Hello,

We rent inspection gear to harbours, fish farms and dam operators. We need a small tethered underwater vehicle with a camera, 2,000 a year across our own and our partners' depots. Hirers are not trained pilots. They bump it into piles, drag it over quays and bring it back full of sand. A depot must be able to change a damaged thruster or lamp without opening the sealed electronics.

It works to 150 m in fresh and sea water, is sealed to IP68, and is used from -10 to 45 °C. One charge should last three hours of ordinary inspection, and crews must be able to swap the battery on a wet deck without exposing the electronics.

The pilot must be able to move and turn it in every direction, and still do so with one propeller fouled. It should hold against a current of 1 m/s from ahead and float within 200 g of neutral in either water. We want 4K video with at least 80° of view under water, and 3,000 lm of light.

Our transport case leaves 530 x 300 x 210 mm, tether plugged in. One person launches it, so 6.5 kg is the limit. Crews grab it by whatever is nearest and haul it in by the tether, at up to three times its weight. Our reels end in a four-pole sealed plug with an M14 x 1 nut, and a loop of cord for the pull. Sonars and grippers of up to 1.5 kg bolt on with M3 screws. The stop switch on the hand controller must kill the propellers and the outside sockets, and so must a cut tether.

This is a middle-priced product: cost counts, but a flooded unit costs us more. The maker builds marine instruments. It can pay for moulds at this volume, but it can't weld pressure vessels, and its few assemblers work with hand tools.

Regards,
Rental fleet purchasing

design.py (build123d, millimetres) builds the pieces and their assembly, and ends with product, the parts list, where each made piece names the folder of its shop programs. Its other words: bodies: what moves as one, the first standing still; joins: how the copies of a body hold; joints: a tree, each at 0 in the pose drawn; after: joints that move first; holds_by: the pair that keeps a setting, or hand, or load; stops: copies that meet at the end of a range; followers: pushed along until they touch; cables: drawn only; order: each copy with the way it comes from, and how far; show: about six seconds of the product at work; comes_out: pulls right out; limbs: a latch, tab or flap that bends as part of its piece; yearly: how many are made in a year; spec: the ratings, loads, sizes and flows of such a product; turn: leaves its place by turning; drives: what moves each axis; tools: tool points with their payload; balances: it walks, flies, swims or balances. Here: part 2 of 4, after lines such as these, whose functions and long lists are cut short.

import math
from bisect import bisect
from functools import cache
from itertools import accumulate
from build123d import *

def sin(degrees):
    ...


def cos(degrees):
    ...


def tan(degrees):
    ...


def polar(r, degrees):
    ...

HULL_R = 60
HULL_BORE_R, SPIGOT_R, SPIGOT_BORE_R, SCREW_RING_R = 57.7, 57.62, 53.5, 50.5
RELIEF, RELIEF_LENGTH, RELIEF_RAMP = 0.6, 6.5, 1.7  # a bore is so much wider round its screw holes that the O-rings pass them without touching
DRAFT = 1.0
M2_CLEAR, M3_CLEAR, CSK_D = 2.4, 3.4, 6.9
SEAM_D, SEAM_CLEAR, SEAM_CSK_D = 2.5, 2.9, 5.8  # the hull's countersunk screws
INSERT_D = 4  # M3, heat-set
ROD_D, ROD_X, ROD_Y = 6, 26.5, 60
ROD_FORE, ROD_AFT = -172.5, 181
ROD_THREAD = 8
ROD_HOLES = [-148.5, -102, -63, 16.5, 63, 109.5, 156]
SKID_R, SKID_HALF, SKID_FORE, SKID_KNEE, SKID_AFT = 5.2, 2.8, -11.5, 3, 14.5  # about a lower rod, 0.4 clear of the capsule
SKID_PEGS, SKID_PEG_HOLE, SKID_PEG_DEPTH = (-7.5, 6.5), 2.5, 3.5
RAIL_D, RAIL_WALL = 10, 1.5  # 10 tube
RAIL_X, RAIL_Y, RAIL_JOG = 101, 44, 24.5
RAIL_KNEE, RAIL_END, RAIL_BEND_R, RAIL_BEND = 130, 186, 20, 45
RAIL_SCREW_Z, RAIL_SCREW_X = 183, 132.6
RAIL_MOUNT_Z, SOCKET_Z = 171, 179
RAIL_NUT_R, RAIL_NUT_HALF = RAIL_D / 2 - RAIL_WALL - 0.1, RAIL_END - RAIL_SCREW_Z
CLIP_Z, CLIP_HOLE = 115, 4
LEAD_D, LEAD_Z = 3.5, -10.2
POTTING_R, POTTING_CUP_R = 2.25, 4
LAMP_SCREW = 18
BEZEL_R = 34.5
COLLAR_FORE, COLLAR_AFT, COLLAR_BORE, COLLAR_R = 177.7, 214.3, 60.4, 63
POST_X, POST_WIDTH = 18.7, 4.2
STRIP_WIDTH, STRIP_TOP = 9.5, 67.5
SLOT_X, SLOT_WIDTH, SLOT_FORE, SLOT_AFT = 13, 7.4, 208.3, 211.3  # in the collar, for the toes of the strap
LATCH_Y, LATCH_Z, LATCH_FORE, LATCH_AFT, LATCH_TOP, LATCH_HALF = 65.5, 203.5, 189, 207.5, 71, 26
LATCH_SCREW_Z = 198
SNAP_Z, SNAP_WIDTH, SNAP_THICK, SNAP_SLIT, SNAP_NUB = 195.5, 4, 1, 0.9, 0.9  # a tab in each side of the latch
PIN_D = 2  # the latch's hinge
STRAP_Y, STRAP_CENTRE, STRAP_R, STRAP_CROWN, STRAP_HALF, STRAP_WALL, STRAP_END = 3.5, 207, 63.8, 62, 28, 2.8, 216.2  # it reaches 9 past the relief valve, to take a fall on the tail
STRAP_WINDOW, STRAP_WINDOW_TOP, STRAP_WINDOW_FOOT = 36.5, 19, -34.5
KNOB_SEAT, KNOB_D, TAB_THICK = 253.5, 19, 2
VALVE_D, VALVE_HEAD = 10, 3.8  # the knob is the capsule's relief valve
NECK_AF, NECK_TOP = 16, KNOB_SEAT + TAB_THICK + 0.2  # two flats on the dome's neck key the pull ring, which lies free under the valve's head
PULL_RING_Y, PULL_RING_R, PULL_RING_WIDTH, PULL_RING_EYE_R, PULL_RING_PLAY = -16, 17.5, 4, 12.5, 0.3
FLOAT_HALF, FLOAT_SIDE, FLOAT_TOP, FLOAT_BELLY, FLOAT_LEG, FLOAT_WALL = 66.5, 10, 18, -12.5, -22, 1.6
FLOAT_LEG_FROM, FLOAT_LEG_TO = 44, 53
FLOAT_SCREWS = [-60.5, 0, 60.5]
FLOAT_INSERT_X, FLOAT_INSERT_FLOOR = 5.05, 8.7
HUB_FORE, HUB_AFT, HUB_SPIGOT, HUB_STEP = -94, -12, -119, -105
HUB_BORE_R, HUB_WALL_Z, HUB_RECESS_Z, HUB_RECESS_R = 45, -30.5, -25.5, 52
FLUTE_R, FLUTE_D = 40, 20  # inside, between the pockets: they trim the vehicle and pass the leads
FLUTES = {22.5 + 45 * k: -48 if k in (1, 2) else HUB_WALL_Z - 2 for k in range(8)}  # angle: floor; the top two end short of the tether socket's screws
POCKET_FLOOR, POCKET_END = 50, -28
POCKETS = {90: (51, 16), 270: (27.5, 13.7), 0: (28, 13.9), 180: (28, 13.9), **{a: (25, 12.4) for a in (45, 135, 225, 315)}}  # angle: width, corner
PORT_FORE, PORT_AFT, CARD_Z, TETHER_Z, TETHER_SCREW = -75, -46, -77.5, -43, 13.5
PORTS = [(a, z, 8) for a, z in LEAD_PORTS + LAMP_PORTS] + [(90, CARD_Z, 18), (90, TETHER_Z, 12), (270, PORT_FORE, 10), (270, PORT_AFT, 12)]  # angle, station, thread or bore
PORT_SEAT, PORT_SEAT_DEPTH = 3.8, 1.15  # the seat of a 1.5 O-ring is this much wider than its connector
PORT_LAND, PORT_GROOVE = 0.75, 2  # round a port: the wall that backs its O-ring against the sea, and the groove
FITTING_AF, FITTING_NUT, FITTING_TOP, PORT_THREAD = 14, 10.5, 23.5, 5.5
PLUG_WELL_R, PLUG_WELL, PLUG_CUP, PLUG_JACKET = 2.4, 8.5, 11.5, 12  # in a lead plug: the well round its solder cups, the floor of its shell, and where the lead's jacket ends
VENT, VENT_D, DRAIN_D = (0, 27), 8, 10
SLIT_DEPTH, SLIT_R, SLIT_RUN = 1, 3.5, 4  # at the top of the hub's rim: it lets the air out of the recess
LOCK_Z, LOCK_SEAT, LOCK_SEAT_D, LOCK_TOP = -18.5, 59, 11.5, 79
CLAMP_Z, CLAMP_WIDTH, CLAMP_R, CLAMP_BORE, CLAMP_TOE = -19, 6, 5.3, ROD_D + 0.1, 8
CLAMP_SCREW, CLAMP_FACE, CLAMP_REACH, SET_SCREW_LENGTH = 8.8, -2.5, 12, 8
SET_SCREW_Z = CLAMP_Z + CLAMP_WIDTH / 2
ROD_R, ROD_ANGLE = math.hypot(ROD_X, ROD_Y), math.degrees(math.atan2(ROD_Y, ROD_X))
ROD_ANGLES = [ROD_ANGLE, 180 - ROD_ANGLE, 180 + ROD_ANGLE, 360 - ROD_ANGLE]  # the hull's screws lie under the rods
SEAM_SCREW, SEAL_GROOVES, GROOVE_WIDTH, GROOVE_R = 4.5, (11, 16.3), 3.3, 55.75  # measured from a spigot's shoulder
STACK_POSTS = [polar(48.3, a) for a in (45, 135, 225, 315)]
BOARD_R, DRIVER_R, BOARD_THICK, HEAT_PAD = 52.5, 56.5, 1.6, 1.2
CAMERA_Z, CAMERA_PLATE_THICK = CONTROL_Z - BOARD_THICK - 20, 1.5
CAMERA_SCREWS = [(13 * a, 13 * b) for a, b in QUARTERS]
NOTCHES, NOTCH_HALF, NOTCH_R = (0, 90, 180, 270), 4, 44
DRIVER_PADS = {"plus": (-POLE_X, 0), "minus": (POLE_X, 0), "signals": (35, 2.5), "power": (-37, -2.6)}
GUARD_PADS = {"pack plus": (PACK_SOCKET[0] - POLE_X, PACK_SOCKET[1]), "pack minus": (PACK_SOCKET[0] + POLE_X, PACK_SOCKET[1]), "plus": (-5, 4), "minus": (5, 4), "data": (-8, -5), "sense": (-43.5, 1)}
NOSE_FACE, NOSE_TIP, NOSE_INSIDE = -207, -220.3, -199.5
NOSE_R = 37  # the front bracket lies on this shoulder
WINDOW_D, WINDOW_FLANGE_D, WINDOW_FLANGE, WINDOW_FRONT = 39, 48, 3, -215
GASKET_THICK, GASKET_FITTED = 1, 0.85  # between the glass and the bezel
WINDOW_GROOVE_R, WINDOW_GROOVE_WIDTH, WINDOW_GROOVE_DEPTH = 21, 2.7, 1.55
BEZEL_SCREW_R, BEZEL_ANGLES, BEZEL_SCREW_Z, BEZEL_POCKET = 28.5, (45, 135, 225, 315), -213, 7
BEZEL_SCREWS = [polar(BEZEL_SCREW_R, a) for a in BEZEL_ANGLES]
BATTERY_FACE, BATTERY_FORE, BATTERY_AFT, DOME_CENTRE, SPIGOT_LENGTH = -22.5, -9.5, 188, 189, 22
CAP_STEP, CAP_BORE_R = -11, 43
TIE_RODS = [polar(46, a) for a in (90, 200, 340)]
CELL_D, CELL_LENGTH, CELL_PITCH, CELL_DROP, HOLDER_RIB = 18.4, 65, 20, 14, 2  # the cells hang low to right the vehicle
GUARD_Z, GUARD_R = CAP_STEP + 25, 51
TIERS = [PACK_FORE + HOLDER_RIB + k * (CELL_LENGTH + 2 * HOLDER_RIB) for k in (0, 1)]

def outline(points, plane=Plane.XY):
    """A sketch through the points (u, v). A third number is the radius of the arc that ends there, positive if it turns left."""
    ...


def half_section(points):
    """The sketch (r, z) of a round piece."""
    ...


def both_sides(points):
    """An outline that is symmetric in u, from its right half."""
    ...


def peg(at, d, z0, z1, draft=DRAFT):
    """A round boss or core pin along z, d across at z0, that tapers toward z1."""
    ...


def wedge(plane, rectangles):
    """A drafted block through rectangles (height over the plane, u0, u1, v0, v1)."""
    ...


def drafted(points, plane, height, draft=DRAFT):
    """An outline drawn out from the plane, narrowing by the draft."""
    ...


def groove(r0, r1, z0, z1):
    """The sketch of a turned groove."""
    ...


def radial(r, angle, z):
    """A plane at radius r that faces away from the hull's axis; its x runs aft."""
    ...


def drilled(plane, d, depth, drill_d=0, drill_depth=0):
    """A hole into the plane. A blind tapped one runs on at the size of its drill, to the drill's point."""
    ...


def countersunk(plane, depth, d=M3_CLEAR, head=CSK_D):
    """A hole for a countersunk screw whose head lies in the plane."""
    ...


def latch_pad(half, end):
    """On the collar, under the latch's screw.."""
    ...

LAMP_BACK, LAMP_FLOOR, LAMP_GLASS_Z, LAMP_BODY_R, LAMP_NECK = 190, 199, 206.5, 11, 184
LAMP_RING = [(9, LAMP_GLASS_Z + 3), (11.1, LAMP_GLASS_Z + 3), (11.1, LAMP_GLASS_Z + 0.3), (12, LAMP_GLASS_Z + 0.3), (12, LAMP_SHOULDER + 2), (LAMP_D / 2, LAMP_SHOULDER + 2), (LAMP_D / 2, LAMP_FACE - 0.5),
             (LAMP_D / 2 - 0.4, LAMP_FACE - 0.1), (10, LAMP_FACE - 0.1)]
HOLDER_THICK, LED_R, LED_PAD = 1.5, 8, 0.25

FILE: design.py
def make_lamp_ring():
    with BuildPart() as ring:
        revolve(half_section(LAMP_RING), Axis.Z)
    return ring.part


def make_lamp_glass():
    with BuildPart() as glass:
        revolve(groove(0, 11, 0, 3), Axis.Z)
    return glass.part


def make_lamp_led():
    with BuildPart() as led:  # on a round aluminium-core board, with its reflector
        revolve(half_section([(0, 0), (LED_R, 0), (LED_R, 6.2), (7.4, 6.2), (3.4, 1.6), (2.5, 1.6), (2.5, 2.2), (0, 3.2, 3.7)]), Axis.Z)
    return led.part


def make_thermal_pad():
    with BuildPart() as pad:
        revolve(groove(POTTING_CUP_R, LED_R, 0, LED_PAD), Axis.Z)
    return pad.part


def make_lamp_potting():
    cup, top = LAMP_FLOOR - 3, LAMP_FLOOR - 1
    with BuildPart() as potting:  # resin round the lead, in the neck and its cup
        revolve(half_section([(LEAD_D / 2, LAMP_NECK), (POTTING_R, LAMP_NECK), (POTTING_R, cup), (POTTING_CUP_R, cup), (POTTING_CUP_R, top), (LEAD_D / 2, top)]), Axis.Z)
    return potting.part


def make_lamp_holder():
    with BuildPart() as holder:
        with BuildSketch():
            Circle(LAMP_BODY_R + 2.2)
            SlotCenterToCenter(2 * LAMP_SCREW, 8)
            Circle(LAMP_BODY_R + 0.2, mode=Mode.SUBTRACT)
            with GridLocations(2 * LAMP_SCREW, 0, 2, 1):
                Circle(M3_CLEAR / 2, mode=Mode.SUBTRACT)
        extrude(amount=HOLDER_THICK)
    return holder.part


# ---------------------------------------------------------------- rods, rails, floats

ROD = [(0, ROD_FORE), (ROD_D / 2 - 0.4, ROD_FORE), (ROD_D / 2, ROD_FORE + 0.4), (ROD_D / 2, ROD_AFT - 0.4), (ROD_D / 2 - 0.4, ROD_AFT), (0, ROD_AFT)]


def make_rod():
    with BuildPart() as rod:
        revolve(half_section(ROD), Axis.Z)
        add([drilled(Plane((0, 0, z), z_dir=(0, 0, z)), 3, ROD_THREAD, 2.5, ROD_THREAD + 1.5) for z in (ROD_FORE, ROD_AFT)], mode=Mode.SUBTRACT)
        add([drilled(radial(ROD_D / 2, 90, z), 3, ROD_D + 1) for z in (*ROD_HOLES, SET_SCREW_Z)], mode=Mode.SUBTRACT)  # M3, for accessories and for the clamp's set screw
        add([drilled(radial(ROD_D / 2, 90, z), SKID_PEG_HOLE, SKID_PEG_DEPTH, SKID_PEG_HOLE, SKID_PEG_DEPTH) for z in SKID_PEGS], mode=Mode.SUBTRACT)  # toward the hull
    return rod.part


def make_battery_skid():
    """About a lower rod. Its ramp lifts the capsule's nose to the hub before the connectors meet.."""
    r, peg_r = ROD_D / 2, SKID_PEG_HOLE / 2 + 0.045
    with BuildPart() as skid:
        revolve(half_section([(r, SKID_FORE), (SKID_R, SKID_FORE), (SKID_R, SKID_KNEE), (r + 0.7, SKID_AFT), (r, SKID_AFT)]), Axis.Z)
        extrude(outline(both_sides([(SKID_HALF, 0), (SKID_HALF - SKID_R * tan(DRAFT), SKID_R + 1)])), amount=20, both=True, mode=Mode.INTERSECT)
        with BuildPart(mode=Mode.PRIVATE) as pin:
            revolve(half_section([(0, 0), (peg_r - 0.3, 0), (peg_r, 0.5), (peg_r, r + 0.3), (0, r + 0.3)]), Axis.Z)
        add([radial(0, 90, z).location * pin.part for z in SKID_PEGS])
    return skid.part


def make_rail():
    """Drawn about its straight middle; the ends step out toward +x."""
    elbow = RAIL_KNEE + RAIL_JOG / tan(RAIL_BEND)
    with BuildPart() as rail:
        with BuildLine(Plane.XZ):
            FilletPolyline((RAIL_JOG, -RAIL_END), (RAIL_JOG, -elbow), (0, -RAIL_KNEE), (0, RAIL_KNEE), (RAIL_JOG, elbow), (RAIL_JOG, RAIL_END), radius=RAIL_BEND_R)
        with BuildSketch(Plane((RAIL_JOG, 0, -RAIL_END))):
            Circle(RAIL_D / 2)
            Circle(RAIL_D / 2 - RAIL_WALL, mode=Mode.SUBTRACT)
        sweep()
        chamfer([e for e in rail.edges().filter_by(GeomType.CIRCLE) if abs(e.center().Z) > RAIL_END - 0.1 and e.radius > RAIL_D / 2 - 0.1], 0.4)
        add([drilled(*hole) for hole in rail_holes()], mode=Mode.SUBTRACT)
    return rail.part


def rail_holes():
    """Plane, diameter and depth of each cross hole."""
    r = RAIL_D / 2
    return ([(Plane((RAIL_JOG + r, 0, s * RAIL_SCREW_Z), z_dir=(1, 0, 0)), M3_CLEAR, RAIL_D + 1) for s in (1, -1)]
            + [(Plane((RAIL_JOG, r, s * RAIL_MOUNT_Z), z_dir=(0, 1, 0)), 4, RAIL_D + 1) for s in (1, -1)]
            + [(Plane((-r, 0, z), z_dir=(-1, 0, 0)), M3_CLEAR, RAIL_D + 1) for z in FLOAT_SCREWS]
            + [(Plane((0, -r, s * CLIP_Z), z_dir=(0, -1, 0)), CLIP_HOLE, r) for s in (1, -1)])


RAIL_NUT = [(0, -RAIL_NUT_HALF), (RAIL_NUT_R - 0.3, -RAIL_NUT_HALF), (RAIL_NUT_R, 0.3 - RAIL_NUT_HALF), (RAIL_NUT_R, RAIL_NUT_HALF - 0.3), (RAIL_NUT_R - 0.3, RAIL_NUT_HALF), (0, RAIL_NUT_HALF)]


def make_rail_nut():
    with BuildPart() as nut:  # a barrel nut in the tube's end, whose wall is too thin for a thread
        revolve(half_section(RAIL_NUT), Axis.Z)
        add(drilled(radial(RAIL_NUT_R, 0, 0), 3, RAIL_D), mode=Mode.SUBTRACT)
    return nut.part


def clamp_seat(x):
    """The hub's surface under a clamp."""
    return math.sqrt(HULL_R ** 2 - x * x) - ROD_R


# About the rod, with y away from the hull: a closed eye on a solid foot, which one screw holds down on the hub.
ROD_CLAMP = [(CLAMP_R, 0), (-CLAMP_R, 0, CLAMP_R), (-CLAMP_R, CLAMP_FACE + 0.5), (-CLAMP_R - 0.5, CLAMP_FACE, -0.5), (-CLAMP_REACH, CLAMP_FACE), (-CLAMP_REACH, clamp_seat(CLAMP_REACH)),
             (CLAMP_TOE, clamp_seat(CLAMP_TOE), -HULL_R), (CLAMP_TOE, clamp_seat(CLAMP_TOE) + 1.2), (CLAMP_R, CLAMP_FACE + 1, -4)]
CLAMP_SCREW_PLACE = Plane((-CLAMP_SCREW, CLAMP_FACE, CLAMP_WIDTH / 2), z_dir=(0, 1, 0)).location
# A set screw in the rod's cross hole bears on the floor of the eye and jacks the rod against its crown, in whose hole its top stands as a key
CROWN = radial(CLAMP_R, 180 - ROD_ANGLE, CLAMP_WIDTH / 2)
SET_SCREW_POINT = 2.3
SET_SCREW_PLACE = radial(SET_SCREW_LENGTH - math.sqrt(CLAMP_BORE ** 2 - SET_SCREW_POINT ** 2) / 2, 180 - ROD_ANGLE, CLAMP_WIDTH / 2).location
CLAMP_HOLES = [(Plane.XY.offset(CLAMP_WIDTH), CLAMP_BORE, CLAMP_WIDTH + 1), (CROWN, M3_CLEAR, CLAMP_R - 1), (Plane(CLAMP_SCREW_PLACE), M3_CLEAR, 5)]


def make_rod_clamp():
    with BuildPart() as clamp:
        extrude(outline(ROD_CLAMP), amount=CLAMP_WIDTH, dir=(0, 0, 1))
        add([drilled(*hole) for hole in CLAMP_HOLES], mode=Mode.SUBTRACT)
    return clamp.part


def clamp_places():
    """Each clamp's foot points toward the hull's middle plane."""
    places = []
    for angle in ROD_ANGLES:
        flip = cos(angle) * sin(angle) < 0
        places.append(Pos(*polar(ROD_R, angle), CLAMP_Z + CLAMP_WIDTH * flip) * Rot(0, 0, angle - 90) * Rot(0, 180 * flip, 0))
    return places


def float_body(wall, legs):
    """One half of a float, from the rail's middle plane toward +x, set in by wall."""
    end, top, belly, leg = FLOAT_HALF - wall, FLOAT_TOP - wall, FLOAT_BELLY + wall, FLOAT_LEG + wall
    side, shift = FLOAT_SIDE - wall, 0.45 * wall
    under = [(FLOAT_LEG_FROM + shift, belly), (FLOAT_LEG_TO + shift, leg), (end, leg)] if legs else [(end, belly)]
    parting = Plane((0, 0, 0), x_dir=(0, 0, -1), z_dir=(1, 0, 0))
    with BuildPart() as body:
        add(drafted(both_sides([*under, (end, top)]), parting, side))
        rim = body.faces().sort_by(Axis.X)[-1].edges()
        fillet(rim.sort_by(Axis.Y)[-1], 7.5 - wall)
        low = [e for e in body.faces().sort_by(Axis.X)[-1].edges() if e.center().Y < belly + 0.5]
        fillet(low, 3.6 - wall)
    return body.part


def rail_seat(gap=0.0):
    return Solid.make_cylinder(RAIL_D / 2 + gap, 2 * FLOAT_HALF + 2, Plane((0, 0, -FLOAT_HALF - 1), x_dir=(-1, 0, 0)))


def float_half(legs):
    with BuildPart() as shell:
        add(float_body(0, legs))
        add(float_body(FLOAT_WALL, legs), mode=Mode.SUBTRACT)
    return shell.part


def float_step(x0, x1, play):
    """Along the top seam: the inner shell's tongue, or the outer shell's rebate.."""
    half, y = FLOAT_HALF - FLOAT_WALL - 0.4 + play, FLOAT_TOP - FLOAT_WALL
    return wedge(Plane.XY, [(z, x0, x1, y - play, y + 0.75 + play) for z in (-half, half)])


def make_outer_float_shell():
    with BuildPart() as shell:
        add(float_half(True))
        add(float_step(-0.1, 1, 0.05), mode=Mode.SUBTRACT)
        for z in FLOAT_SCREWS:  # bosses that saddle the rail and take the inserts
            add(Solid.make_cone(3.7, 3.6, 6, Plane((FLOAT_SIDE - 1, 0, z), z_dir=(-1, 0, 0))))
            add(drilled(Plane((0, 0, z), z_dir=(-1, 0, 0)), INSERT_D, FLOAT_INSERT_FLOOR), mode=Mode.SUBTRACT)
        add(rail_seat(), mode=Mode.SUBTRACT)
    return shell.part


FLOAT_HOOK = [(0, FLOAT_BELLY + 0.8), (0, FLOAT_LEG), (7, FLOAT_LEG + 0.15), (13.3, FLOAT_LEG + 5.6, 6.5), (1.8, FLOAT_LEG + 5.9), (1.8, FLOAT_BELLY + 0.8)]
HOOK_CHANNEL = [(1.7, FLOAT_LEG + 7), (1.7, FLOAT_LEG + 4.5), (4.4, FLOAT_LEG + 1.8, 2.7), (7, FLOAT_LEG + 1.8), (11.9, FLOAT_LEG + 7, 5)]


def hook_channel(end):
    return drafted(HOOK_CHANNEL, Plane((0, 0, end), x_dir=(1, 0, 0), z_dir=(0, 0, 1)), FLOAT_LEG_TO - end, 0.55)


def float_hook():
    with BuildPart() as hook:
        extrude(outline(FLOAT_HOOK, Plane.XY.offset(FLOAT_LEG_TO)), amount=FLOAT_HALF - FLOAT_LEG_TO, dir=(0, 0, 1))
        add(wedge(Plane.YZ, [(x, -30, 0, FLOAT_LEG_TO + 0.1 + x * tan(DRAFT), FLOAT_HALF - 0.3 - x * tan(DRAFT)) for x in (-1, 15)]), mode=Mode.INTERSECT)
        add(hook_channel(FLOAT_HALF), mode=Mode.SUBTRACT)
    return hook.part


def make_inner_float_shell():
    """Drawn toward +x like the outer one, and turned round on the rail."""
    with BuildPart() as shell:
        add(float_half(False))
        add(float_step(-0.9, 0, 0))
        for s in (1, -1):  # the hooks for a thruster's lead
            add(float_hook().mirror(Plane.XY) if s < 0 else float_hook())
        for z in FLOAT_SCREWS:
            add(Solid.make_cone(3.9, 3.7, 5, Plane((FLOAT_SIDE - 1, 0, z), z_dir=(-1, 0, 0))))
            add(countersunk(Plane((FLOAT_SIDE, 0, z), z_dir=(1, 0, 0)), 7), mode=Mode.SUBTRACT)
        add(rail_seat(), mode=Mode.SUBTRACT)
    return shell.part


CORE_HALF, CORE_HOLE = FLOAT_SCREWS[-1] + 2, 8
CORE_SIDE, CORE_TOP, CORE_BELLY = FLOAT_SIDE - FLOAT_WALL - 0.1, FLOAT_TOP - FLOAT_WALL - 0.25, FLOAT_BELLY + FLOAT_WALL + 0.25
FLOAT_CORE = [(0.05, CORE_BELLY), (CORE_SIDE - 2, CORE_BELLY), (CORE_SIDE, CORE_BELLY + 2, 2), (CORE_SIDE, CORE_TOP - 6), (CORE_SIDE - 6, CORE_TOP, 6), (0.05, CORE_TOP), (0.05, RAIL_D / 2 + 0.1),
              (0.05, -RAIL_D / 2 - 0.1, -RAIL_D / 2 - 0.1)]
CORE_HOLES = [(Plane((CORE_SIDE, 0, z), z_dir=(1, 0, 0)), CORE_HOLE, CORE_SIDE + 1) for z in FLOAT_SCREWS]


def make_float_core():
    with BuildPart() as core:  # it fills one shell, round the rail and the three bosses
        extrude(outline(FLOAT_CORE), amount=CORE_HALF, both=True)
        add([drilled(*hole) for hole in CORE_HOLES], mode=Mode.SUBTRACT)
    return core.part


CLIP_BODY = both_sides([(4.5, -16), (4.5, -3.4)])
CLIP_JAWS = both_sides([(3.2, -16), (1.4, -14), (1.4, -13.3), (3.2, -12.7), (3.2, -7.2)])
CLIP_ARROW = both_sides([(0.6, -4.5), (0.6, 0.9), (1.6, -2.55), (2.35, -2.35), (0.9, 2.6), (0, 3.1)])


def make_cable_clip():
    """About the rail, hanging toward -y."""
    with BuildPart() as clip:
        with BuildSketch():
            add(outline(CLIP_BODY))
            Circle(RAIL_D / 2, mode=Mode.SUBTRACT)
            add(outline(CLIP_JAWS), mode=Mode.SUBTRACT)
        extrude(amount=2.9, both=True)
        add(Solid.make_cylinder(CLIP_HOLE / 2 - 0.1, 1.7, Plane((0, -5.4, 0), z_dir=(0, 1, 0))))
        extrude(outline(CLIP_ARROW), amount=0.9, both=True)  # its wings spring open inside the tube
    return clip.part


# ---------------------------------------------------------------- strap and latch

def strap_crown(depth, half):
    """A solid under the strap's outer face, by depth."""
    sag = STRAP_CROWN - math.sqrt(STRAP_CROWN ** 2 - half ** 2)
    edge = STRAP_R - depth - sag
    lean = edge * tan(3)
    section = outline([(-half - lean, 0), (half + lean, 0), (half, edge), (-half, edge, STRAP_CROWN)], Plane((0, STRAP_Y, STRAP_CENTRE), x_dir=(1, 0, 0), z_dir=(0, -1, 0)))
    with BuildPart() as crown:
        revolve(section, Axis((0, STRAP_Y, STRAP_CENTRE), (1, 0, 0)))
    return crown.part.rotate(Axis((0, STRAP_Y, STRAP_CENTRE), (1, 0, 0)), 180)


EAR_X, EAR_TOP, EAR_CREST, EAR_ROOT = (LATCH_HALF + 0.2, LATCH_HALF + 4.5), 69, 207, 63.5
LATCH_SKIRT, LATCH_SEAT, LATCH_WALL = 62.6, 66.6, 2.4
LATCH_HOLES = [(Plane((s * LATCH_HALF, LATCH_Y, LATCH_Z), z_dir=(s, 0, 0)), PIN_D + 0.2, 3.5) for s in (1, -1)]
STRAP_PIN_HOLES = [(Plane((s * EAR_X[1], LATCH_Y, LATCH_Z), z_dir=(s, 0, 0)), PIN_D, 5) for s in (1, -1)]
# A foot reaches into the collar, and its toe stands in a slot. The strap tips about the collar's edge until the toes are free, and comes away.
FOOT_R, TOE_R, TOE_FORE, TOE_AFT = COLLAR_BORE - 0.25, COLLAR_BORE + 1.4, SLOT_FORE + 0.7, SLOT_AFT - 0.2
FOOT_HALF = SLOT_WIDTH / 2 - 0.3
FOOT = [(FOOT_R - 0.06, STRAP_END + 0.3), (FOOT_R - 1.2, STRAP_END + 1.5), (FOOT_R - 3.2, STRAP_END + 1.5), (FOOT_R - 2.2, TOE_AFT), (FOOT_R - 0.9, TOE_FORE), (TOE_R - 0.8, TOE_FORE), (TOE_R, TOE_FORE + 0.9), (TOE_R, TOE_AFT), (FOOT_R, TOE_AFT)]
STRAP_PIVOT = (-math.sqrt(COLLAR_BORE ** 2 - SLOT_X ** 2), COLLAR_AFT)
SNAP_ROOT, SNAP_X = LATCH_TOP - LATCH_WALL, LATCH_HALF + SNAP_NUB
SNAP_TAB = [(LATCH_HALF - SNAP_THICK, LATCH_SKIRT - 1), (LATCH_HALF - 0.1, LATCH_SKIRT - 1), (SNAP_X, LATCH_SKIRT), (LATCH_HALF, LATCH_SKIRT + SNAP_NUB), (LATCH_HALF - 0.11, SNAP_ROOT + 0.2),
            (LATCH_HALF - SNAP_THICK - 0.15, SNAP_ROOT + 0.2)]
SNAP_REBATE = [(LATCH_HALF, 57), (SNAP_X + 0.25, 57), (SNAP_X + 0.25, LATCH_SKIRT - 0.2), (LATCH_HALF, LATCH_SKIRT + SNAP_NUB + 0.05)]
SNAP_LEAD = [(LATCH_HALF, EAR_TOP - 3), (LATCH_HALF + 4 * tan(25), EAR_TOP + 1), (LATCH_HALF, EAR_TOP + 1)]


def either_side(points, z0, z1):
    """An outline of the +x side and its mirror image, drawn out from z0 to z1."""
    with BuildPart() as pair:
        for s in (1, -1):
            extrude(outline([(s * x, y) for x, y in points], Plane.XY.offset(z0)), amount=z1 - z0, dir=(0, 0, 1))
    return pair.solids()


def strap_window():
    r = STRAP_WINDOW / 2
    top, foot = STRAP_WINDOW_TOP - r, STRAP_WINDOW_FOOT + r
    return drafted([(r, top), (-r, top, r), (-r, foot), (r, foot, r)], Plane.XY.offset(STRAP_END + 15), 45, -DRAFT)

def strap_moulding():
    end = Plane.XY.offset(STRAP_END)
    with BuildPart() as feet:
        revolve(half_section(FOOT), Axis.Z)
        add([wedge(Plane.XY, [(z, x - FOOT_HALF + k, x + FOOT_HALF - k, -70, -50) for z, k in ((TOE_FORE - 1, 0.11), (STRAP_END + 2, 0))]) for x in (SLOT_X, -SLOT_X)], mode=Mode.INTERSECT)
    with BuildPart() as strap:
        add(strap_crown(0, STRAP_HALF))
        add(strap_crown(STRAP_WALL, STRAP_HALF + 6), mode=Mode.SUBTRACT)
        split(bisect_by=end, keep=Keep.TOP)
        add(wedge(end, [(0, -EAR_X[1], EAR_X[1], 57, EAR_ROOT), (2.6, 0.1 - EAR_X[1], EAR_X[1] - 0.1, 57.1, EAR_ROOT - 1.5)]) - strap_crown(STRAP_WALL - 0.6, STRAP_HALF + 6))
        add(feet.solids())
        add(strap_window(), mode=Mode.SUBTRACT)
        x0, x1 = EAR_X
        for s in (1, -1):
            u = lambda a, b: sorted((s * a, s * b))
            ear = [(LATCH_FORE + 2, 61.5, EAR_TOP - 3), (LATCH_FORE + 5, 59.3, EAR_TOP - 0.2), (EAR_CREST, 59, EAR_TOP), (STRAP_END, 58.6, EAR_ROOT)]
            add(wedge(Plane.XY, [(z, *u(x0 + (STRAP_END - z) * tan(0.6), x1 - (STRAP_END - z) * tan(0.6)), y0, y1) for z, y0, y1 in ear]))
        for cut in (SNAP_LEAD, SNAP_REBATE):  # a ramp and a ledge for the latch's nubs
            add(either_side(cut, LATCH_FORE, SNAP_Z + SNAP_WIDTH), mode=Mode.SUBTRACT)
    return strap.part


def make_battery_strap():
    with BuildPart() as strap:
        add(strap_moulding())
        add([drilled(*hole) for hole in STRAP_PIN_HOLES], mode=Mode.SUBTRACT)
    return strap.part


def snap_gaps():
    """What is open of the latch's sides round each tab."""
    reach = SNAP_WIDTH / 2 + SNAP_SLIT
    return either_side([(LATCH_HALF - LATCH_WALL - 0.5, LATCH_SKIRT - 2), (SNAP_X + 1, LATCH_SKIRT - 2), (SNAP_X + 1, SNAP_ROOT), (LATCH_HALF - LATCH_WALL - 0.5, SNAP_ROOT)], SNAP_Z - reach, SNAP_Z + reach)


def latch_moulding():
    """Its front skirts drop in ahead of the bracket's two posts, and its two tabs snap under a ledge in the strap's ears."""
    down = Plane((0, LATCH_TOP, 0), x_dir=(1, 0, 0), z_dir=(0, -1, 0))
    deep, wall = LATCH_TOP - LATCH_SKIRT, LATCH_WALL
    block = lambda w0, w1, u0, u1, v0, v1, lean: wedge(down, [(w, u0 + k, u1 - k, v0 + k, v1 - k) for w, k in ((w0, 0), (w1, lean))])
    with BuildPart() as latch:
        add(block(deep, 0, -LATCH_HALF, LATCH_HALF, LATCH_FORE, LATCH_AFT, 0.15))
        chamfer(latch.faces().sort_by(Axis.Y)[-1].edges(), 0.8)
        add(block(deep, wall, wall - LATCH_HALF, LATCH_HALF - wall, LATCH_FORE + 2.7, LATCH_AFT + 3, 0.12), mode=Mode.SUBTRACT)
        add(snap_gaps(), mode=Mode.SUBTRACT)
        add(either_side(SNAP_TAB, SNAP_Z - SNAP_WIDTH / 2, SNAP_Z + SNAP_WIDTH / 2))
        add(Solid.make_cone(5.6, 5.5, LATCH_TOP - 1 - 64.5, Plane((0, LATCH_TOP - 1, LATCH_SCREW_Z), z_dir=(0, -1, 0))))
        add(latch_pad(7, LATCH_AFT), mode=Mode.SUBTRACT)
        add(block(-0.1, deep, -13.4, 13.4, LATCH_FORE - 2, LATCH_FORE + 3.2, 0.15), mode=Mode.SUBTRACT)
        for s in (1, -1):
            add(block(-0.1, 3, s * POST_X - 2.7, s * POST_X + 2.7, LATCH_Z - 5.6, LATCH_AFT + 1, 0.06), mode=Mode.SUBTRACT)
        well = Plane((0, LATCH_SEAT, LATCH_SCREW_Z), z_dir=(0, 1, 0))
        add([Solid.make_cone(3.9, 4.1, 6, well), drilled(well, M3_CLEAR, 3)], mode=Mode.SUBTRACT)
    return latch.part


def make_battery_latch():
    with BuildPart() as latch:
        add(latch_moulding())
        add([drilled(*hole) for hole in LATCH_HOLES], mode=Mode.SUBTRACT)
    return latch.part


VALVE_THREAD, VALVE_BORE = 7, 6


def make_relief_valve():
    """On the dome's neck, z = 0. Its head seats on the neck and shuts the O-ring in; it goes in with thread-locker, and does not press on the pull ring."""
    r, top = KNOB_D / 2, VALVE_HEAD
    with BuildPart() as valve:  # M10 x 1; the poppet and its spring are inside
        revolve(half_section([(VALVE_BORE / 2, -VALVE_THREAD), (VALVE_D / 2 - 0.6, -VALVE_THREAD), (VALVE_D / 2, 0.6 - VALVE_THREAD), (VALVE_D / 2, 0),
                              (r - 0.1, 0), (r, 0.1), (r, top - 0.5), (r - 0.5, top), (4.5, top), (4.5, top - 2), (3.5, top - 2), (3.5, top), (0, top), (0, 0), (VALVE_BORE / 2, 0)]), Axis.Z)
        with BuildSketch():  # the grip's ridges
            with PolarLocations(r, 24):
                Rectangle(0.7, 0.9)
        extrude(amount=top, mode=Mode.SUBTRACT)
    return valve.part


def make_pull_ring():
    with BuildPart() as ring:
        with BuildSketch():
            with Locations((0, PULL_RING_Y)):
                Circle(PULL_RING_R)
                Circle(PULL_RING_R - PULL_RING_WIDTH, mode=Mode.SUBTRACT)
            Circle(PULL_RING_EYE_R)
            with BuildSketch(mode=Mode.SUBTRACT):  # the eye has the neck's two flats
                Circle((KNOB_D + PULL_RING_PLAY) / 2)
                Rectangle(2 * KNOB_D, NECK_AF + PULL_RING_PLAY, mode=Mode.INTERSECT)
        extrude(amount=TAB_THICK)
    return ring.part


# ---------------------------------------------------------------- pressure hull

def spigot(shoulder, way, length=SPIGOT_LENGTH):
    """The outline of a spigot, from its shoulder to the lead-in at its end."""
    step = RELIEF_LENGTH - 0.3
    return [(r, shoulder + way * s) for r, s in ((SEAM_R, 0), (SEAM_R, step), (SPIGOT_R, step + RELIEF_RAMP), (SPIGOT_R, length - 2), (SPIGOT_R - 0.7, length))]


def mouth(end, way):
    """The outline of a bore that takes a spigot: past its screw holes, a ramp of 20 degrees closes the O-rings in."""
    r = HULL_BORE_R + RELIEF
    return [(r + 0.25, end), (r, end + way * 0.7), (r, end + way * RELIEF_LENGTH), (HULL_BORE_R, end + way * (RELIEF_LENGTH + RELIEF_RAMP))]


def spigot_bore(shoulder, way):
    """From a spigot's end to the thick ring that the capsule's screws go into."""
    return [(SPIGOT_BORE_R, shoulder + way * SPIGOT_LENGTH), (SPIGOT_BORE_R, shoulder + way * 11.3), (SCREW_RING_R, shoulder + way * 8)]


def seal_grooves(shoulder, way):
    return [(GROOVE_R, HULL_R, shoulder + way * s - GROOVE_WIDTH / 2, shoulder + way * s + GROOVE_WIDTH / 2) for s in SEAL_GROOVES]


def seam_planes(r, shoulder, way, angles=ROD_ANGLES):
    return [radial(r, a, shoulder + way * SEAM_SCREW) for a in angles]


def seam_taps(shoulder, way, guide=True):
    """Plane, thread and drill of each blind hole in a spigot."""
    return [*((plane, SEAM_D, 2.05) for plane in seam_planes(SEAM_R, shoulder, way)), *((plane, 3, 2.5) for plane in seam_planes(SEAM_R, shoulder, way, [270] * guide))]


def bay(z0, z1):
    """Between the lands that seal or bear, a bore is as wide as at its mouth, so that the vehicle floats.."""
    ramp = math.copysign(2.5, z1 - z0)
    return [(HULL_BORE_R, z0), (HULL_BORE_R + RELIEF, z0 + ramp), (HULL_BORE_R + RELIEF, z1 - ramp), (HULL_BORE_R, z1)]


HOUSING_BAY, TUBE_BAYS = (HUB_FORE - 21, -167), [(TIERS[0] + 4, TIERS[0] + CELL_LENGTH - 4), (TIERS[1] + CELL_LENGTH - 4, TIERS[1] + 4)]
SEAM_R, SEAM_TAP, SEAM_DRILL = SPIGOT_R + RELIEF, 5.1, 5.9
POST_TAP, POST_DRILL = 7, 8.5
CONNECTOR_D, RECEPTACLE_D = 16, 24
HUB = [(CONNECTOR_D / 2, HUB_WALL_Z), (HUB_BORE_R - 2, HUB_WALL_Z), (HUB_BORE_R, HUB_WALL_Z - 2), (HUB_BORE_R, HUB_STEP), (SPIGOT_BORE_R, HUB_STEP), (SPIGOT_BORE_R, HUB_SPIGOT), *spigot(HUB_FORE, -1, HUB_FORE - HUB_SPIGOT)[::-1],
       (HULL_R - 0.4, HUB_FORE), (HULL_R, HUB_FORE + 0.4), (HULL_R, HUB_AFT - 0.4), (HULL_R - 0.4, HUB_AFT), (HUB_RECESS_R + 0.8, HUB_AFT), (HUB_RECESS_R, HUB_AFT - 0.8), (HUB_RECESS_R, HUB_RECESS_Z),
       ((CONNECTOR_D + PORT_SEAT) / 2, HUB_RECESS_Z), ((CONNECTOR_D + PORT_SEAT) / 2, HUB_RECESS_Z - PORT_SEAT_DEPTH), (CONNECTOR_D / 2, HUB_RECESS_Z - PORT_SEAT_DEPTH)]
POCKET_CORNER, TETHER_TAP, TETHER_DRILL = 3.2, 4.2, 5


def pocket_outline(width, corner):
    """In a pocket's plane: u runs aft."""
    w, c, fore = width / 2, POCKET_CORNER, HUB_FORE
    return [(fore, -w + c), (fore + c, -w, c), (POCKET_END - corner, -w), (POCKET_END, corner - w, corner), (POCKET_END, w - corner), (POCKET_END - corner, w, corner), (fore + c, w), (fore, w - c, c)]


def port_groove(plane, d):
    with BuildPart() as ring:
        revolve(groove(d / 2 + PORT_LAND, d / 2 + PORT_LAND + PORT_GROOVE, -PORT_SEAT_DEPTH, 1), Axis.Z)
    return plane.location * ring.part


def tether_screw_planes(lift=0.0):
    return [Plane((s * TETHER_SCREW, POCKET_FLOOR + lift, TETHER_Z), z_dir=(0, 1, 0)) for s in (1, -1)]


def clamp_screw_planes():
    return [Plane(place * CLAMP_SCREW_PLACE * Pos(0, 0, clamp_seat(CLAMP_SCREW) - CLAMP_FACE)) for place in clamp_places()]


def make_hub():
    with BuildPart() as hub:
        revolve(half_section(HUB), Axis.Z)
        for size in seal_grooves(HUB_FORE, -1):
            revolve(groove(*size), Axis.Z, mode=Mode.SUBTRACT)
        for angle, size in POCKETS.items():
            extrude(outline(pocket_outline(*size), radial(POCKET_FLOOR, angle, 0)), amount=12, dir=(*polar(1, angle), 0), mode=Mode.SUBTRACT)
        add([drilled(radial(POCKET_FLOOR, a, z), d, 8) for a, z, d in PORTS], mode=Mode.SUBTRACT)  # fine threads, but for the tether socket's bore
        add([port_groove(radial(POCKET_FLOOR, a, z), d) for a, z, d in PORTS], mode=Mode.SUBTRACT)
        add([drilled(Plane((*polar(FLUTE_R, a), HUB_STEP), z_dir=(0, 0, -1)), FLUTE_D, floor - HUB_STEP) for a, floor in FLUTES.items()], mode=Mode.SUBTRACT)
        add([drilled(plane, 2, TETHER_TAP, 1.6, TETHER_DRILL) for plane in tether_screw_planes()], mode=Mode.SUBTRACT)
        for angle in (0, 180):
            add([drilled(radial(HULL_R, angle, LOCK_Z), LOCK_SEAT_D, HULL_R - LOCK_SEAT), drilled(radial(HULL_R, angle, LOCK_Z), 6, 9)], mode=Mode.SUBTRACT)
        add([drilled(plane, 3, 9) for plane in clamp_screw_planes()], mode=Mode.SUBTRACT)
        add([drilled(plane, d, SEAM_TAP, drill, SEAM_DRILL) for plane, d, drill in seam_taps(HUB_FORE, -1, False)], mode=Mode.SUBTRACT)
        add(drilled(radial(HULL_R, 270, HUB_AFT), DRAIN_D, 10), mode=Mode.SUBTRACT)  # drains the recess
        with BuildSketch(radial(HULL_R, 90, HUB_AFT + SLIT_R - SLIT_DEPTH)):
            SlotCenterToCenter(SLIT_RUN, 2 * SLIT_R, rotation=90)
        extrude(amount=HUB_RECESS_R - HULL_R - 1, mode=Mode.SUBTRACT)
        add(drilled(Plane((*VENT, HUB_RECESS_Z)), VENT_D, 6), mode=Mode.SUBTRACT)  # M8 x 1: lets the air out as the nose goes on, and takes the vacuum tester
        add([drilled(Plane((*at, HUB_STEP), z_dir=(0, 0, -1)), 3, POST_TAP, 2.5, POST_DRILL) for at in STACK_POSTS], mode=Mode.SUBTRACT)
    return hub.part


CAMERA_HOUSING = [(17, NOSE_FACE), (NOSE_R, NOSE_FACE), (52, -188), (52, -177.5), (HULL_R, -169.5), (HULL_R, HUB_FORE - 0.4), (HULL_R - 0.4, HUB_FORE),
                  *mouth(HUB_FORE, -1), (HULL_BORE_R, -168.9), (50.2, -176.4), (50.2, -187.4), (40.6, NOSE_INSIDE), (17, NOSE_INSIDE)]
BEZEL_TAP, BEZEL_DRILL = 4.7, 5.6


def make_camera_housing():
    with BuildPart() as housing:
        revolve(half_section(CAMERA_HOUSING), Axis.Z)
        revolve(half_section(bay(*HOUSING_BAY)), Axis.Z, mode=Mode.SUBTRACT)
        w = WINDOW_GROOVE_WIDTH / 2
        revolve(groove(WINDOW_GROOVE_R - w, WINDOW_GROOVE_R + w, NOSE_FACE, NOSE_FACE + WINDOW_GROOVE_DEPTH), Axis.Z, mode=Mode.SUBTRACT)
        add([drilled(Plane((*at, NOSE_FACE), z_dir=(0, 0, -1)), 3, BEZEL_TAP, 2.5, BEZEL_DRILL) for at in BEZEL_SCREWS], mode=Mode.SUBTRACT)
        add([countersunk(plane, 3, SEAM_CLEAR, SEAM_CSK_D) for plane in seam_planes(HULL_R, HUB_FORE, -1)], mode=Mode.SUBTRACT)
    return housing.part


# The bezel seats on the housing, and reaches the glass only through the gasket.
BEZEL_RECESS = NOSE_FACE - WINDOW_FLANGE - GASKET_FITTED
BEZEL = [(WINDOW_D / 2 + 0.15, BEZEL_RECESS), (WINDOW_D / 2 + 0.15, -212.6), (21, -212.6), (BEZEL_R - 1, NOSE_TIP), (BEZEL_R - 0.3, NOSE_TIP), (BEZEL_R, NOSE_TIP + 0.3), (BEZEL_R, NOSE_FACE - 0.3),
         (BEZEL_R - 0.3, NOSE_FACE), (WINDOW_FLANGE_D / 2 + 0.45, NOSE_FACE), (WINDOW_FLANGE_D / 2 + 0.15, NOSE_FACE - 0.3), (WINDOW_FLANGE_D / 2 + 0.15, BEZEL_RECESS)]
BEZEL_POCKET_END = 19  # the pockets round the screws run out toward the window


def make_bezel():
    with BuildPart() as bezel:
        revolve(half_section(BEZEL), Axis.Z)
        with BuildSketch(Plane.XY.offset(NOSE_TIP)):
            with PolarLocations((BEZEL_SCREW_R + BEZEL_POCKET_END) / 2, len(BEZEL_ANGLES), BEZEL_ANGLES[0]):
                SlotCenterToCenter(BEZEL_SCREW_R - BEZEL_POCKET_END, BEZEL_POCKET)
        extrude(amount=BEZEL_SCREW_Z - NOSE_TIP, mode=Mode.SUBTRACT)
        add([drilled(Plane((*at, NOSE_TIP), z_dir=(0, 0, -1)), M3_CLEAR, 15) for at in BEZEL_SCREWS], mode=Mode.SUBTRACT)
    return bezel.part


def make_window_gasket():
    with BuildPart() as gasket:
        revolve(groove(WINDOW_D / 2 + 0.25, WINDOW_FLANGE_D / 2 - 0.5, 0, GASKET_THICK), Axis.Z)
    return gasket.part


def make_window():
    with BuildPart() as window:
        revolve(half_section([(0, NOSE_FACE), (0, WINDOW_FRONT), (WINDOW_D / 2 - 0.5, WINDOW_FRONT), (WINDOW_D / 2, WINDOW_FRONT + 0.5), (WINDOW_D / 2, NOSE_FACE - WINDOW_FLANGE),
                              (WINDOW_FLANGE_D / 2, NOSE_FACE - WINDOW_FLANGE), (WINDOW_FLANGE_D / 2, NOSE_FACE)]), Axis.Z)
        chamfer([e for e in window.edges().filter_by(GeomType.CIRCLE) if e.radius > WINDOW_D / 2 + 1], 0.3)
    return window.part


# Pieces in the pockets stand on z = 0, the pocket's floor.
def port_thread(d):
    return [(d / 2 - 0.6, -PORT_THREAD), (d / 2, 0.6 - PORT_THREAD), (d / 2, 0)]


def thread_relief(d, shoulder=0.0, way=-1):
    return (d / 2 - 0.65, d / 2 + 1, *sorted((shoulder, shoulder + way * 1.5)))


def hexagon(across, z0, z1):
    with BuildPart() as bar:
        with BuildSketch(Plane.XY.offset(z0)):
            RegularPolygon(across / 2, 6, major_radius=False)
        extrude(amount=z1 - z0)
    return bar.part


def make_lead_socket():
    with BuildPart() as socket:  # M8 x 1 below, M10 x 1 for the plug's nut; its contacts are moulded in, so that no water passes it
        revolve(half_section([(0, -PORT_THREAD), *port_thread(8), (6.9, 0), (8.2, 0.8), (8.2, 3.2), (6.9, 4), (5, 4), (5, 9.5), (4.5, 10), (3.25, 10), (3.25, 5), (0, 5)]), Axis.Z)
        add(hexagon(FITTING_AF, -10, 30), mode=Mode.INTERSECT)
    return socket.part


def make_lead_plug():
    with BuildPart() as plug:
        revolve(half_section([(0, 5.2), (2.9, 5.2), (3.2, 5.5), (3.2, 10), (5, 10), (5, 4.3), (6.8, 4.3), (8.2, 5.1), (8.2, FITTING_NUT - 0.3), (6.8, FITTING_NUT + 0.5), (5.25, FITTING_NUT + 0.5), (5.25, FITTING_TOP - 0.3),
                              (4.95, FITTING_TOP), (POTTING_CUP_R, FITTING_TOP), (POTTING_CUP_R, PLUG_CUP), (PLUG_WELL_R, PLUG_CUP), (PLUG_WELL_R, PLUG_WELL), (0, PLUG_WELL)]), Axis.Z)
        add(hexagon(FITTING_AF, -10, 30), mode=Mode.INTERSECT)
    return plug.part


def make_plug_potting():
    with BuildPart() as potting:  # it covers the solder cups and the cut end of the jacket, and is bonded to 11.5 of the lead
        revolve(half_section([(0, PLUG_WELL), (PLUG_WELL_R, PLUG_WELL), (PLUG_WELL_R, PLUG_CUP), (POTTING_CUP_R, PLUG_CUP), (POTTING_CUP_R, FITTING_TOP),
                              (LEAD_D / 2, FITTING_TOP), (LEAD_D / 2, PLUG_JACKET), (0, PLUG_JACKET)]), Axis.Z)
    return potting.part


def make_vent_plug():
    r = VENT_D / 2 + PORT_LAND
    with BuildPart() as plug:  # M8 x 1; its head is low enough for the gap before the capsule
        revolve(half_section([(0, -PORT_THREAD), *port_thread(VENT_D), (7.75, 0), (7.75, 2), (7.35, 2.4), (0, 2.4)]), Axis.Z)
        revolve(groove(r, r + PORT_GROOVE, 0, PORT_SEAT_DEPTH), Axis.Z, mode=Mode.SUBTRACT)
        add(hexagon(4, -1.5, 3), mode=Mode.SUBTRACT)
    return plug.part


CARD_AF, CARD_BORE_R, CARD_NECK, CARD_TOP, CAP_R, CAP_FOOT, CAP_TOP = 25, 6.75, 9, 15.5, 15, 3, 21.2
CARD_PORT = [(CARD_BORE_R, -PORT_THREAD), *port_thread(18), (12.3, 0), (14.5, 0.6), (14.5, CAP_FOOT), (11.5, CAP_FOOT), (11.5, CARD_NECK - 1.2), (11, CARD_NECK - 0.2), (10, CARD_NECK - 0.2), (10, CARD_TOP - 0.6),
             (9.4, CARD_TOP), (CARD_BORE_R, CARD_TOP)]
CARD_GROOVES = [thread_relief(18), thread_relief(20, CARD_NECK - 0.2, 1), (10.4, 13, 4.3, 6.3)]
CARD_CAP = [(0, CAP_TOP), (0, CAP_TOP - 2.2), (9.5, CAP_TOP - 2.2), (9.5, CARD_TOP + 1), (10, CARD_TOP + 1), (10, CARD_NECK), (11.55, CARD_NECK), (11.55, CAP_FOOT + 1), (12, CAP_FOOT), (CAP_R - 0.4, CAP_FOOT),
            (CAP_R, CAP_FOOT + 0.4), (CAP_R, CAP_TOP - 0.5), (CAP_R - 0.5, CAP_TOP)]
CAP_RIDGES, CAP_FLUTE = 48, 0.45
CAP_SECTION = [polar(CAP_R - CAP_FLUTE * (j == 2), 360 / CAP_RIDGES * (k + share)) for k in range(CAP_RIDGES) for j, share in enumerate((0, 0.4, 0.7))]


def make_card_port():
    with BuildPart() as port:  # M18 x 1 below, M20 x 1 above
        revolve(half_section(CARD_PORT), Axis.Z)
        for size in CARD_GROOVES:
            revolve(groove(*size), Axis.Z, mode=Mode.SUBTRACT)
        add(hexagon(CARD_AF, -10, 30), mode=Mode.INTERSECT)
    return port.part


def make_card_cap():
    with BuildPart() as cap:  # turned from a fluted extrusion
        revolve(half_section(CARD_CAP), Axis.Z)
        extrude(outline(CAP_SECTION), amount=CAP_TOP + 1, mode=Mode.INTERSECT)
    return cap.part


def make_card_reader():
    with BuildPart() as reader:  # with a microSD card, 11 x 1, in its slot
        revolve(groove(0, CARD_BORE_R - 0.05, -3, 13), Axis.Z)
        with Locations((0, 0, 15)):
            Box(11, 1, 4)
    return reader.part


SENSOR_TOP, SENSOR_CAP_R, SENSOR_CAP_TOP = 8, 11.5, 12


def make_depth_sensor():
    with BuildPart() as sensor:  # M10 x 1
        revolve(half_section([(0, -PORT_THREAD), *port_thread(10), (9.5, 0), (9.5, SENSOR_TOP), (0, SENSOR_TOP)]), Axis.Z)
        add(hexagon(17, -10, 30), mode=Mode.INTERSECT)
        add([drilled(Plane((0, 0, SENSOR_TOP)), 2, 6), drilled(Plane((5.5, 0, SENSOR_TOP)), 3, 2)], mode=Mode.SUBTRACT)
    return sensor.part


def make_sensor_cap():
    with BuildPart() as cap:
        revolve(half_section([(1.2, SENSOR_TOP), (3.3, SENSOR_TOP), (3.4, SENSOR_CAP_TOP - 1.5), (SENSOR_CAP_R - 1.7, SENSOR_CAP_TOP - 1.5), (SENSOR_CAP_R - 1.5, 1), (SENSOR_CAP_R, 1), (SENSOR_CAP_R - 0.2, SENSOR_CAP_TOP - 0.5),
                              (SENSOR_CAP_R - 0.7, SENSOR_CAP_TOP), (2.15, SENSOR_CAP_TOP), (2.1, SENSOR_TOP + 1.5), (1.2, SENSOR_TOP + 1.5)]), Axis.Z)
        add([peg(polar(6.3, a), 2.6, SENSOR_CAP_TOP + 0.1, SENSOR_CAP_TOP - 1.6) for a in (0, 90, 180, 270)], mode=Mode.SUBTRACT)
    return cap.part


def make_accessory_socket():
    with BuildPart() as socket:  # M12 x 1, with its sealing cap on
        revolve(half_section([(0, -PORT_THREAD - 2), (4, -PORT_THREAD - 2), (4, -PORT_THREAD), *port_thread(12), (9.2, 0), (9.2, 4), (6, 4), (6, 10), (7, 10), (7, 23.5), (6.5, 24), (4.5, 24), (4.5, 22.5), (0, 22.5)]), Axis.Z)
        add(hexagon(17, -10, 30), mode=Mode.INTERSECT)
    return socket.part


TETHER_FLANGE = 2.5


def make_tether_socket():
    with BuildPart() as socket:  # four poles; M14 x 1 for the plug's nut
        revolve(half_section([(0, -7), (5.5, -7), (5.95, -6.5), (5.95, 0), (7.8, 0), (7.8, 12), (7, 12), (7, 20), (4.5, 20), (4.5, 13), (0, 13)]), Axis.Z)
        with BuildSketch():
            RectangleRounded(18, 2 * TETHER_SCREW + 7, 5)
            with GridLocations(0, 2 * TETHER_SCREW, 1, 2):
                Circle(M2_CLEAR / 2, mode=Mode.SUBTRACT)
        extrude(amount=TETHER_FLANGE)
    return socket.part


def make_tether_plug():
    with BuildPart() as plug:
        revolve(half_section([(0, 13.2), (4.4, 13.2), (4.4, 20.2), (7, 20.2), (7, 12), (8.8, 12), (8.8, 21.5), (7, 25), (5.5, 25), (5.5, 31), (7.3, 31), (7.8, 31.5), (7.8, 51), (7, 52), (0, 52)]), Axis.Z)
        with BuildSketch(Plane.XY.offset(12)):  # the nut's flats
            Circle(10)
            RegularPolygon(8.1, 8, major_radius=False, mode=Mode.SUBTRACT)
        extrude(amount=14, mode=Mode.SUBTRACT)
        with BuildSketch(Plane.XY.offset(32)):  # the grip's ridges
            with PolarLocations(7.9, 24):
                Rectangle(0.9, 0.7)
        extrude(amount=18, mode=Mode.SUBTRACT)
        with BuildSketch(Plane.XY.offset(52)):  # the cable clamp and its two screws
            RectangleRounded(6.5, 15.5, 2)
            Rectangle(2.6, 5, mode=Mode.SUBTRACT)
        extrude(amount=6)
        with BuildSketch(Plane.YZ.offset(-3.25)):
            with Locations((-4.8, 55), (4.8, 55)):
                Circle(1.6)
        extrude(amount=-0.8)
    return plug.part


def make_battery_plug():
    with BuildPart() as plug:  # M16 x 1, on the hub's rear wall
        revolve(half_section([(0, -8), (5, -8), (5, -PORT_THREAD), *port_thread(CONNECTOR_D), (11.5, 0), (11.5, 1), (8, 1), (8, 13), (7.2, 14), (4, 14), (4, 8), (0, 8)]), Axis.Z)
        for z in (5.5, 9.5):
            revolve(groove(6.9, 9, z - 1, z + 1), Axis.Z, mode=Mode.SUBTRACT)
    return plug.part


def make_battery_receptacle():
    with BuildPart() as receptacle:  # M24 x 1, in the capsule's face
        revolve(half_section([(0, 5.2), (3.9, 5.2), (3.9, 11.3), (8.05, 11.3), (8.05, -0.8), (8.8, -1.8), (15.5, -1.8), (15.5, 0), (RECEPTACLE_D / 2, 0), (RECEPTACLE_D / 2, 5.5), (10.5, 5.5), (10.5, 15), (0, 15)]), Axis.Z)
    return receptacle.part


LOCK_GROOVE = (48.8, HULL_R, LOCK_Z - 2.1, LOCK_Z + 2.1)
LOCK_SCREW = [(0, LOCK_TOP - 3), (0, 49.2), (1.5, 49.2), (1.9, 49.6), (1.9, 52.2), (2.4, 52.2), (3, 52.8), (3, LOCK_SEAT), (5.2, LOCK_SEAT), (5.5, LOCK_SEAT + 0.3), (5.5, LOCK_TOP - 3.5), (6.8, LOCK_TOP - 3.5),
              (7.25, LOCK_TOP - 3), (7.25, LOCK_TOP - 0.5), (6.75, LOCK_TOP), (2.5, LOCK_TOP), (2.5, LOCK_TOP - 3)]


def make_lock_screw():
    with BuildPart() as screw:  # M6 with a knurled head; its dog point stands in the capsule's groove
        revolve(half_section(LOCK_SCREW), Axis.Z)
        revolve(groove(*thread_relief(6, LOCK_SEAT)), Axis.Z, mode=Mode.SUBTRACT)
    return screw.part


# ---------------------------------------------------------------- boards and camera

def round_board(r, holes, pads=None, notches=()):
    with BuildPart() as board:
        with BuildSketch():
            Circle(r)
            with Locations(*holes):
                Circle(1.6, mode=Mode.SUBTRACT)
            for at in (at for name, at in (pads or {}).items() if name.endswith(("plus", "minus"))):  # for the battery's wires
                with Locations(at):
                    Circle(2.25, mode=Mode.SUBTRACT)
            for angle in notches:
                with Locations(Rot(0, 0, angle) * Pos(NOTCH_R + 10, 0)):
                    SlotOverall(20, 2 * NOTCH_HALF, mode=Mode.SUBTRACT)
        extrude(amount=BOARD_THICK)
    return board.part


def make_driver_board():
    return round_board(DRIVER_R, STACK_POSTS, DRIVER_PADS, NOTCHES)


def make_heat_pad():
    with BuildPart() as pad:  # squeezed between the driver board's rim and the end of the hub
        revolve(groove(SPIGOT_BORE_R, DRIVER_R, 0, HEAT_PAD), Axis.Z)
    return pad.part


def make_control_board():
    return round_board(BOARD_R, STACK_POSTS, notches=NOTCHES)


def make_protection_board():
    return round_board(GUARD_R, TIE_RODS, GUARD_PADS)


def make_camera_plate():
    with BuildPart() as plate:
        with BuildSketch():
            Circle(24)
            for angle in (45, 135):
                SlotCenterToCenter(2 * math.hypot(*STACK_POSTS[0]), 10, rotation=angle)
            with Locations(*STACK_POSTS):
                Circle(M3_CLEAR / 2, mode=Mode.SUBTRACT)
            with Locations(*CAMERA_SCREWS):
                Circle(M2_CLEAR / 2, mode=Mode.SUBTRACT)
            SlotOverall(20, 10, mode=Mode.SUBTRACT)
        extrude(amount=CAMERA_PLATE_THICK)
    return plate.part


def make_camera():
    with BuildPart() as camera:  # sensor and encoder boards in a heat-sinking case, with an M12 lens
        with BuildSketch():
            RectangleRounded(32, 32, 3)
        extrude(amount=16)
        revolve(half_section([(0, 16), (10, 16), (10, 22), (7, 22), (7, 30), (11, 33), (15, 33), (15, 41.5), (13, 41.5), (13, 40.7), (9.5, 40.7), (9.5, 39.9), (6.5, 39.9), (6.5, 39.5), (0, 41.5, 11.6)]), Axis.Z)
        add([drilled(Plane((*at, 0), z_dir=(0, 0, -1)), 2, 6) for at in CAMERA_SCREWS], mode=Mode.SUBTRACT)
    return camera.part


# ---------------------------------------------------------------- battery capsule

BATTERY_CAP = [(RECEPTACLE_D / 2, BATTERY_FACE + PORT_SEAT_DEPTH), ((RECEPTACLE_D + PORT_SEAT) / 2, BATTERY_FACE + PORT_SEAT_DEPTH), ((RECEPTACLE_D + PORT_SEAT) / 2, BATTERY_FACE), (HUB_RECESS_R - 1, BATTERY_FACE),
               (HUB_RECESS_R - 0.2, BATTERY_FACE + 0.8), (HUB_RECESS_R - 0.2, HUB_AFT), (HULL_R - 0.8, HUB_AFT), (HULL_R, HUB_AFT + 0.8), (HULL_R, BATTERY_FORE - 0.3), (HULL_R - 0.3, BATTERY_FORE), *spigot(BATTERY_FORE, 1),
               *spigot_bore(BATTERY_FORE, 1), (SCREW_RING_R, CAP_STEP), (CAP_BORE_R, CAP_STEP), (CAP_BORE_R, BATTERY_FACE + 7), (CAP_BORE_R - 2, BATTERY_FACE + 5), (RECEPTACLE_D / 2, BATTERY_FACE + 5)]


def make_battery_cap():
    with BuildPart() as cap:
        revolve(half_section(BATTERY_CAP), Axis.Z)
        for size in (*seal_grooves(BATTERY_FORE, 1), LOCK_GROOVE):
            revolve(groove(*size), Axis.Z, mode=Mode.SUBTRACT)
        add([drilled(plane, d, SEAM_TAP, drill, SEAM_DRILL) for plane, d, drill in seam_taps(BATTERY_FORE, 1)], mode=Mode.SUBTRACT)
        add([drilled(Plane((*at, CAP_STEP)), 3, POST_TAP, 2.5, POST_DRILL) for at in TIE_RODS], mode=Mode.SUBTRACT)
    return cap.part


BATTERY_TUBE = [*mouth(BATTERY_FORE, 1)[::-1], (HULL_R - 0.3, BATTERY_FORE), (HULL_R, BATTERY_FORE + 0.3), (HULL_R, BATTERY_AFT - 0.3), (HULL_R - 0.3, BATTERY_AFT), *mouth(BATTERY_AFT, -1)]
BATTERY_ENDS = [(BATTERY_FORE, 1), (BATTERY_AFT, -1)]

def make_battery_tube():
    with BuildPart() as tube:
        revolve(half_section(BATTERY_TUBE), Axis.Z)
        for end, stations in zip(BATTERY_ENDS, TUBE_BAYS):
            revolve(half_section(bay(*stations)), Axis.Z, mode=Mode.SUBTRACT)
            add([countersunk(plane, 4, SEAM_CLEAR, SEAM_CSK_D) for plane in seam_planes(HULL_R, *end)], mode=Mode.SUBTRACT)
            add([drilled(plane, M3_CLEAR, 4) for plane in seam_planes(HULL_R, *end, [270])], mode=Mode.SUBTRACT)
    return tube.part


def dome_z(r, sphere=HULL_BORE_R):
    return DOME_CENTRE + math.sqrt(sphere ** 2 - r ** 2)


DOME_FLAT_R, DOME_FLAT_Z = 16, dome_z(16)
VALVE_SEAT_R, VALVE_SEAT_Z = (VALVE_D + PORT_SEAT) / 2, NECK_TOP - PORT_SEAT_DEPTH
BATTERY_DOME = [(VALVE_D / 2, DOME_FLAT_Z), (DOME_FLAT_R, DOME_FLAT_Z), (SCREW_RING_R, dome_z(SCREW_RING_R), -HULL_BORE_R), *spigot_bore(BATTERY_AFT, -1)[::-1],
                *spigot(BATTERY_AFT, -1)[::-1], (HULL_R - 0.3, BATTERY_AFT), (HULL_R, BATTERY_AFT + 0.3), (HULL_R, DOME_CENTRE), (KNOB_D / 2, dome_z(KNOB_D / 2, HULL_R), HULL_R),
                (KNOB_D / 2, NECK_TOP - 0.3), (KNOB_D / 2 - 0.3, NECK_TOP), (VALVE_SEAT_R, NECK_TOP), (VALVE_SEAT_R, VALVE_SEAT_Z), (VALVE_D / 2, VALVE_SEAT_Z)]


def make_battery_dome():
    with BuildPart() as dome:
        revolve(half_section(BATTERY_DOME), Axis.Z)
        for size in seal_grooves(BATTERY_AFT, -1):
            revolve(groove(*size), Axis.Z, mode=Mode.SUBTRACT)
        add([drilled(plane, d, SEAM_TAP, drill, SEAM_DRILL) for plane, d, drill in seam_taps(BATTERY_AFT, -1)], mode=Mode.SUBTRACT)
        with BuildSketch(Plane.XY.offset(KNOB_SEAT)):  # the pull ring's flats
            with GridLocations(0, NECK_AF + KNOB_D, 1, 2):
                Rectangle(KNOB_D, KNOB_D)
        extrude(amount=NECK_TOP - KNOB_SEAT, mode=Mode.SUBTRACT)
    return dome.part


def guide_strip_outline():
    r = STRIP_WIDTH / 2
    foot = -math.sqrt(HULL_R ** 2 - r * r)
    return [(-r, foot, -HULL_R), (-r, r - STRIP_TOP), (r, r - STRIP_TOP, r), (r, foot)]
